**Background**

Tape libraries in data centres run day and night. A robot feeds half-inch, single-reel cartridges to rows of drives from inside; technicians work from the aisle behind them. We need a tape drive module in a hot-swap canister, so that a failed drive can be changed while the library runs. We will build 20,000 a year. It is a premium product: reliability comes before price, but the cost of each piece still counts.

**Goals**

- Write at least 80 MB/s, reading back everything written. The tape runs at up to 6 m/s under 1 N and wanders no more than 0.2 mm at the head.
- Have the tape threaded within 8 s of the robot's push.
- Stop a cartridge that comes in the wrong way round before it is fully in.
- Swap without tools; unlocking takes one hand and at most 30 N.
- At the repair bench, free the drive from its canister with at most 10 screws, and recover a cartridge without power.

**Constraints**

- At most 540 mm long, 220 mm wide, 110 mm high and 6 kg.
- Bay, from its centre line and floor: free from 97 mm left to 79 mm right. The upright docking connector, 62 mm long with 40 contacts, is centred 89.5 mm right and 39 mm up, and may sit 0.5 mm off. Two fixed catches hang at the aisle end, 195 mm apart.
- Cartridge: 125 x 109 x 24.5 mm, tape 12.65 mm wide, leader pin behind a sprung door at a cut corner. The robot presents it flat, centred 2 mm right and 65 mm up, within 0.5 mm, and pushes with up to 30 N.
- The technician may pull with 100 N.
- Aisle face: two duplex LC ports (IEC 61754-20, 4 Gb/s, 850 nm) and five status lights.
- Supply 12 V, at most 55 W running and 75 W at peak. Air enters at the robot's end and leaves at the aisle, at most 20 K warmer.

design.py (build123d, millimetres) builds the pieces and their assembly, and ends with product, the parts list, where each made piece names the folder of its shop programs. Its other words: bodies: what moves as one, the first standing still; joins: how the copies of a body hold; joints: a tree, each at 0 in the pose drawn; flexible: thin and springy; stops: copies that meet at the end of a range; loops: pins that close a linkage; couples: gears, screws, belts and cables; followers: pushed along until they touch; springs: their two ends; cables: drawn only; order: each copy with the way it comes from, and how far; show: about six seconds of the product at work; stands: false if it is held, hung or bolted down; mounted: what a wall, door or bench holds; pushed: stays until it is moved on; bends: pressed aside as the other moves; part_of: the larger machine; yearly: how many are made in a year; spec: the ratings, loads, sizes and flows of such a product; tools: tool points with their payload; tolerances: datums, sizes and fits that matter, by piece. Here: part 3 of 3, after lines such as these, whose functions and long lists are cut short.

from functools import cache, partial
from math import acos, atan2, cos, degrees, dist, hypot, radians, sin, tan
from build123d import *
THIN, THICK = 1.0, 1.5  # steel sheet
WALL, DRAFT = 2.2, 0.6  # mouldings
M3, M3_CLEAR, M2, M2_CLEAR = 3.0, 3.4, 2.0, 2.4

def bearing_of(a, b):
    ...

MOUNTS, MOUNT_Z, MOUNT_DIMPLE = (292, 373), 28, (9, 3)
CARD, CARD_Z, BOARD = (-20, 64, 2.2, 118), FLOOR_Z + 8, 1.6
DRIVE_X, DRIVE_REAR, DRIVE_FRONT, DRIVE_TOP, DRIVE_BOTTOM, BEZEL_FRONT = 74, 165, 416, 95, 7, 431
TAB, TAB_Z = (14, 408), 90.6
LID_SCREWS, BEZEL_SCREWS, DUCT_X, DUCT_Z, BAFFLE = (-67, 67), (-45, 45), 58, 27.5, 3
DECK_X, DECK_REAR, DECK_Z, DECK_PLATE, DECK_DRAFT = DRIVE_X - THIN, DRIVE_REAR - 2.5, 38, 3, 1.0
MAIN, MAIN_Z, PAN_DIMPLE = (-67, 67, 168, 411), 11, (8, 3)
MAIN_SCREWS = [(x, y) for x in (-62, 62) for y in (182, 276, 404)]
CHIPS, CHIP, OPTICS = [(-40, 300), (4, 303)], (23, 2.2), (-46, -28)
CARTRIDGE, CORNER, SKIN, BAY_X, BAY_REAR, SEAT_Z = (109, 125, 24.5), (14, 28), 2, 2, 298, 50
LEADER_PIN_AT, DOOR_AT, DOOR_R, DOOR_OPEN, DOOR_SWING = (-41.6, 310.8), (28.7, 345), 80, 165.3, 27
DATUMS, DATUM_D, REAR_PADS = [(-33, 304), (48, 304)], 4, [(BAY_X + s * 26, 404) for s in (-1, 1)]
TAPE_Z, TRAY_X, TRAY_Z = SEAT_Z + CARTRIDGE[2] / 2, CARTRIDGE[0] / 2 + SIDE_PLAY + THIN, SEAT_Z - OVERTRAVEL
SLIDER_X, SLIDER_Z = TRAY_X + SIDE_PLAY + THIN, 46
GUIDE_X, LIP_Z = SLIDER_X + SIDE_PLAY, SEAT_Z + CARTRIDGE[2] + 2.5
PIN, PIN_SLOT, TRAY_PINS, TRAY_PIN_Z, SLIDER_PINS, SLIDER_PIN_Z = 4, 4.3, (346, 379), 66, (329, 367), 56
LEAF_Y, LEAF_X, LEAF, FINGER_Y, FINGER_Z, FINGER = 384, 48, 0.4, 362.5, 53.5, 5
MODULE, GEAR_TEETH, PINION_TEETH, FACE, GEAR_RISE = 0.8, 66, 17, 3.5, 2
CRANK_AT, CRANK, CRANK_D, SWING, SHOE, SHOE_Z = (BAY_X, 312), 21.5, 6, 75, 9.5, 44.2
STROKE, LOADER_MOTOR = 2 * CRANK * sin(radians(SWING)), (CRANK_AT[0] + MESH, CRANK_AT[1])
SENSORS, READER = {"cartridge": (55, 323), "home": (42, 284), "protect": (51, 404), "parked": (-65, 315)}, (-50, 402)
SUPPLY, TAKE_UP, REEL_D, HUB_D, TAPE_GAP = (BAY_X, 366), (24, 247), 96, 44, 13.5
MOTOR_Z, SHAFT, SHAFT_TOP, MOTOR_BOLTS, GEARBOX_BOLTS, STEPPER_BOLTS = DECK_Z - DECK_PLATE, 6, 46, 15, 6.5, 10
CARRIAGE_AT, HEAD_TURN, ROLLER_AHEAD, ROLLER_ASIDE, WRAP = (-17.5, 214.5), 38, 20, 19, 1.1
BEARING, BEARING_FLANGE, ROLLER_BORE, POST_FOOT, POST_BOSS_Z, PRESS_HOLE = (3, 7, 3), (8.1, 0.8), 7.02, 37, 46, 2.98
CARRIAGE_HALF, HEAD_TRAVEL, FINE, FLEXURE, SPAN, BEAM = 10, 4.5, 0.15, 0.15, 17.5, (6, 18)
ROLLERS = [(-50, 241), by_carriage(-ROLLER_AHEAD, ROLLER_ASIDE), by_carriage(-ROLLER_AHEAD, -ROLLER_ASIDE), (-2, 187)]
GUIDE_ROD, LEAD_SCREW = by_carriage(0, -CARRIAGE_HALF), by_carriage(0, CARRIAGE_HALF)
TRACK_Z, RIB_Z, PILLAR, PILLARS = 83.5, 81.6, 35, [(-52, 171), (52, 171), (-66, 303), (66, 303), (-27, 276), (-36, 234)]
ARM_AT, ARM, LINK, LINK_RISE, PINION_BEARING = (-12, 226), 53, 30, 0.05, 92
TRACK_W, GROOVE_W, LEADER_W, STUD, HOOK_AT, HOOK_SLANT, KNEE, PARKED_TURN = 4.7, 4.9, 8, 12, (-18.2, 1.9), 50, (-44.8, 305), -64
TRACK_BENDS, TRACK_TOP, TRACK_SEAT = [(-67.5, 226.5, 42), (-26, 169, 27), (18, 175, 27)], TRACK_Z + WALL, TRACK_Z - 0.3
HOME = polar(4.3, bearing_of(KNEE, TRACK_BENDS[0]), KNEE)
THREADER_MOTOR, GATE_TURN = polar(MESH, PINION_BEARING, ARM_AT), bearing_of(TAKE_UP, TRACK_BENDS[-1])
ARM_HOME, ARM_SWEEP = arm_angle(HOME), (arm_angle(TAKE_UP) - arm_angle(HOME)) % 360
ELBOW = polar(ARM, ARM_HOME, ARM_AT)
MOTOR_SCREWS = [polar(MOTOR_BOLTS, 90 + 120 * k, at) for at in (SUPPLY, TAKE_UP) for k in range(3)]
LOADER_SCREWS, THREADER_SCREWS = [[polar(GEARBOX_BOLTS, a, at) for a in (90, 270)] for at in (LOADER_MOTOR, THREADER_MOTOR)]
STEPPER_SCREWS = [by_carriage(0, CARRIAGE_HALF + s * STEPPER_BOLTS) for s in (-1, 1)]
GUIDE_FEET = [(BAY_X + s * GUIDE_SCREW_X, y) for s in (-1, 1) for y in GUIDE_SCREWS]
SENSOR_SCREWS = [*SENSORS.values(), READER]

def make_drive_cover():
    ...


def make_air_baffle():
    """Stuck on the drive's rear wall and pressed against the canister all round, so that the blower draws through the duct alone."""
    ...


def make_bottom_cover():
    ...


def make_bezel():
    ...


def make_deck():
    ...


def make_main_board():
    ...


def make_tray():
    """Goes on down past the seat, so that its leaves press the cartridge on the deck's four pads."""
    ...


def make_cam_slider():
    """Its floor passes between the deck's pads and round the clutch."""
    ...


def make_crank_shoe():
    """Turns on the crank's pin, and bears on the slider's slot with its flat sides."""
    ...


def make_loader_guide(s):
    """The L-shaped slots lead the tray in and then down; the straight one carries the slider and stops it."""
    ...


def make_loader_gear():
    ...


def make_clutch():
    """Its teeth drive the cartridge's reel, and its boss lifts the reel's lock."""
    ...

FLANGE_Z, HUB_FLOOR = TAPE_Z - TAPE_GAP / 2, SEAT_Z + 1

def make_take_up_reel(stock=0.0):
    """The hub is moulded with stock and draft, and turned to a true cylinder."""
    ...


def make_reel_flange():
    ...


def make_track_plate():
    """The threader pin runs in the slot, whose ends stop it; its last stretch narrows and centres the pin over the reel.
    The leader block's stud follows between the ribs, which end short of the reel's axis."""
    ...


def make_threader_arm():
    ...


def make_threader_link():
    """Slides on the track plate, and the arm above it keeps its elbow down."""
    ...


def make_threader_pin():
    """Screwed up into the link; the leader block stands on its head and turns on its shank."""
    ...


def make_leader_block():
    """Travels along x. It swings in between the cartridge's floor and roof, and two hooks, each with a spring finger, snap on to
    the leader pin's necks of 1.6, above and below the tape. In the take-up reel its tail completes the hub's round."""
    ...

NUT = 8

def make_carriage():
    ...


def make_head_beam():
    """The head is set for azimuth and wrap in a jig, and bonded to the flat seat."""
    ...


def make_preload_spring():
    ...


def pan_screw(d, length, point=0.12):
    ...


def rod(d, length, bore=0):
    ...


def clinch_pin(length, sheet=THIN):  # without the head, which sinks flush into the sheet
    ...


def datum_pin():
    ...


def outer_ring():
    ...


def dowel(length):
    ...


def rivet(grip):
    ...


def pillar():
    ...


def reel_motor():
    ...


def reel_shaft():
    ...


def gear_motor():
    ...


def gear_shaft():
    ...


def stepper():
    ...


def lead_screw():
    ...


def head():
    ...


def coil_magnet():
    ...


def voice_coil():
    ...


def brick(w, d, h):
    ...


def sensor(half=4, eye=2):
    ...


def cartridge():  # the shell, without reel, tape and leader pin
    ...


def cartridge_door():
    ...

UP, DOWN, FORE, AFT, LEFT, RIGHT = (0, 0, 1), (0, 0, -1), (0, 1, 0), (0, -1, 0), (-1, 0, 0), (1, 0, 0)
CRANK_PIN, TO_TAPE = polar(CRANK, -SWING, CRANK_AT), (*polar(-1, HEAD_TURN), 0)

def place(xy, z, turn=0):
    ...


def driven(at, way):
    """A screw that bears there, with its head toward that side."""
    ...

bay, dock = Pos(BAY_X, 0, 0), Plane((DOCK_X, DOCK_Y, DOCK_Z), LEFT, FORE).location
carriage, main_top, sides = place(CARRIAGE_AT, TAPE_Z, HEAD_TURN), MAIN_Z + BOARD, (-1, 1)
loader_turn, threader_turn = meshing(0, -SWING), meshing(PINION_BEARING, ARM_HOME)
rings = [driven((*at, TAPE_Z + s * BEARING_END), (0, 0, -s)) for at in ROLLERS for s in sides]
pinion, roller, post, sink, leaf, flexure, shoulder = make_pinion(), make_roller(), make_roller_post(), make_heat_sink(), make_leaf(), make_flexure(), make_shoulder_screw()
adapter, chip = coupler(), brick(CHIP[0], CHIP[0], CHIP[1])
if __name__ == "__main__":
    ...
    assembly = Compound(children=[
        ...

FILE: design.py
        *[driven((s * (DRIVE_X + THICK), y, MOUNT_Z), (s, 0, 0)) * pan_screw(3, 8) for s in sides for y in MOUNTS],  # Mount screw
        Location() * make_deck(),  # Deck-1
        Location() * make_drive_cover(),  # Drive cover-1
        *[driven((x, DECK_REAR - THIN, MOUNT_Z), AFT) * pan_screw(3, 6) for x in LID_SCREWS],  # Lid screw

        Location() * make_air_baffle(),  # Air baffle-1
        Location() * make_bezel(),  # Bezel-1
        *[driven((x, DRIVE_FRONT + 1.5, MOUNT_Z), FORE) * pan_screw(3, 8) for x in BEZEL_SCREWS],  # Bezel screw
        place(TAB, TAB_Z + WALL) * pan_screw(3, 4),  # Tab screw-1
        Location() * make_bottom_cover(),  # Bottom cover-1
        Pos(0, 0, MAIN_Z) * make_main_board(),  # Main board-1
        *[driven((*at, MAIN_Z - THIN), DOWN) * pan_screw(3, 8) for at in MAIN_SCREWS],  # Board screw
        place(CHIPS[0], main_top) * chip,  # Controller chip-1
        place(CHIPS[1], main_top) * chip,  # Channel chip-1
        *[place(at, main_top + CHIP[1]) * sink for at in CHIPS],  # Heat sink
        *[place((x, MAIN[2] + 24), main_top) * brick(13.5, 48, 9.5) for x in OPTICS],  # Transceiver
        *[place(at, MOTOR_Z) * reel_motor() for at in (SUPPLY, TAKE_UP)],  # Reel motor
        *[place(at, MOTOR_Z, turn) * reel_shaft() for at, turn in ((SUPPLY, 0), (TAKE_UP, GATE_TURN))],  # Reel shaft
        *[place(at, DECK_Z) * pan_screw(3, 8) for at in MOTOR_SCREWS],  # Motor screw
        place(SUPPLY, 0) * make_clutch(),  # Clutch-1
        place(SUPPLY, SHAFT_TOP + 2) * rod(34, 3, 14),  # Clutch magnet-1
        place(TAKE_UP, 0, GATE_TURN) * make_take_up_reel(),  # Take-up reel-1
        place(TAKE_UP, FLANGE_Z + TAPE_GAP, GATE_TURN) * make_reel_flange(),  # Reel flange-1
        *[place(at, SHAFT_TOP + 2) * rod(7, 0.5, 3.2) for at in (SUPPLY, TAKE_UP)],  # Reel washer
        *[place(at, SHAFT_TOP + 2.5) * pan_screw(3, 8) for at in (SUPPLY, TAKE_UP)],  # Reel screw
        *[place(at, TAPE_Z) * post for at in ROLLERS],  # Roller post
        *[place(at, TAPE_Z) * roller for at in ROLLERS],  # Roller
        *[at * rod(4.3, BEARING[2], BEARING[0]) for at in rings],  # Inner ring
        *[at * outer_ring() for at in rings],  # Outer ring
        *[place(at, SEAT_Z) * datum_pin() for at in DATUMS],  # Datum pin
        place(LOADER_MOTOR, MOTOR_Z, 90) * gear_motor(),  # Gear motor-1
        place(THREADER_MOTOR, TRACK_Z, 90) * gear_motor(),  # Gear motor-2
        place(LOADER_MOTOR, MOTOR_Z, loader_turn) * gear_shaft(),  # Gear shaft-1
        place(THREADER_MOTOR, TRACK_Z, threader_turn) * gear_shaft(),  # Gear shaft-2
        place(LOADER_MOTOR, DECK_Z + GEAR_RISE, loader_turn) * pinion,  # Pinion-1
        place(THREADER_MOTOR, TRACK_TOP + GEAR_RISE, threader_turn) * pinion,  # Pinion-2
        *[place(at, DECK_Z) * pan_screw(2, 5) for at in LOADER_SCREWS + STEPPER_SCREWS],  # Small screw
        *[place(at, TRACK_TOP) * pan_screw(2, 5) for at in THREADER_SCREWS],  # Small screw

        place(CRANK_AT, DECK_Z, -SWING) * make_loader_gear(),  # Loader gear-1
        place(CRANK_PIN, 0) * make_crank_shoe(),  # Crank shoe-1
        place(CRANK_AT, DECK_Z) * shoulder,  # Shoulder screw-1
        place(ARM_AT, TRACK_TOP) * shoulder,  # Shoulder screw-2
        bay * make_cam_slider(),  # Cam slider-1
        bay * make_tray(),  # Tray-1
        *[bay * driven((s * (x - THIN), y, z), (s, 0, 0)) * clinch_pin(6) for x, ys, z in ((TRAY_X, TRAY_PINS, TRAY_PIN_Z), (SLIDER_X, SLIDER_PINS, SLIDER_PIN_Z)) for s in sides for y in ys],  # Cam pin
        *[bay * Pos(s * LEAF_X, LEAF_Y, LIP_Z) * leaf for s in sides],  # Hold-down leaf
        *[bay * Pos(s * LEAF_X, LEAF_Y, LIP_Z + THIN) * rivet(THIN + LEAF) for s in sides],  # Leaf rivet
        bay * make_loader_guide(-1),  # Left guide-1
        bay * make_loader_guide(1),  # Right guide-1
        *[place(at, DECK_Z + THICK) * pan_screw(3, 6) for at in GUIDE_FEET],  # Deck screw
        *[place(SENSORS[name], DECK_Z) * sensor() for name in ("home", "protect")],  # Sensor
        *[place(SENSORS[name], DECK_Z, turn) * sensor() for name, turn in (("cartridge", 0), ("parked", 180))],  # Far sensor
        place(READER, DECK_Z, 180) * sensor(8, 7),  # Memory reader-1
        *[place(at, DECK_Z + BOARD) * pan_screw(3, 6) for at in SENSOR_SCREWS],  # Deck screw
        Location() * cartridge(),  # Cartridge-1
        place(DOOR_AT, 0, DOOR_OPEN) * cartridge_door(),  # Cartridge door-1
        *[place(at, RIB_Z - PILLAR) * pillar() for at in PILLARS],  # Pillar
        Location() * make_track_plate(),  # Track plate-1
        place(ARM_AT, TRACK_TOP) * rod(M3 + 1, -4, M3),  # Arm insert-1
        *[place(at, TRACK_SEAT) * pan_screw(3, 6) for at in PILLARS],  # Track screw
        place(ARM_AT, TRACK_TOP, ARM_HOME) * make_threader_arm(),  # Threader arm-1
        place(ELBOW, TRACK_TOP + LINK_RISE, bearing_of(ELBOW, HOME)) * make_threader_link(),  # Threader link-1
        place(ELBOW, TRACK_TOP + LINK_RISE) * clinch_pin(5, THICK),  # Elbow pin-1
        driven((*HOME, TRACK_TOP + LINK_RISE), DOWN) * make_threader_pin(),  # Threader pin-1
        place(HOME, 0, PARKED_TURN) * make_leader_block(),  # Leader block-1
        place(GUIDE_ROD, TRACK_TOP - 0.2 - 50) * dowel(50),  # Guide rod-1
        place(LEAD_SCREW, MOTOR_Z, HEAD_TURN + 90) * stepper(),  # Stepper-1
        place(LEAD_SCREW, MOTOR_Z) * lead_screw(),  # Lead screw-1
        carriage * make_carriage(),  # Carriage-1
        place(LEAD_SCREW, TAPE_Z + NUT / 2) * make_preload_spring(),  # Preload spring-1
        carriage * Pos(-SPAN, 0, 0) * make_head_beam(),  # Head beam-1
        *[carriage * Pos(0, 0, z) * flexure for z in (-BEAM[1] / 2 - FLEXURE, BEAM[1] / 2)],  # Flexure
        *[carriage * driven((x, 0, s * (BEAM[1] / 2 + FLEXURE)), (0, 0, s)) * pan_screw(2.2, 6.5, 0.8) for x in (0, -SPAN) for s in sides],  # Flexure screw
        carriage * coil_magnet(),  # Coil magnet-1
        carriage * voice_coil(),  # Voice coil-1
        carriage * head(),  # Head-1
    ])
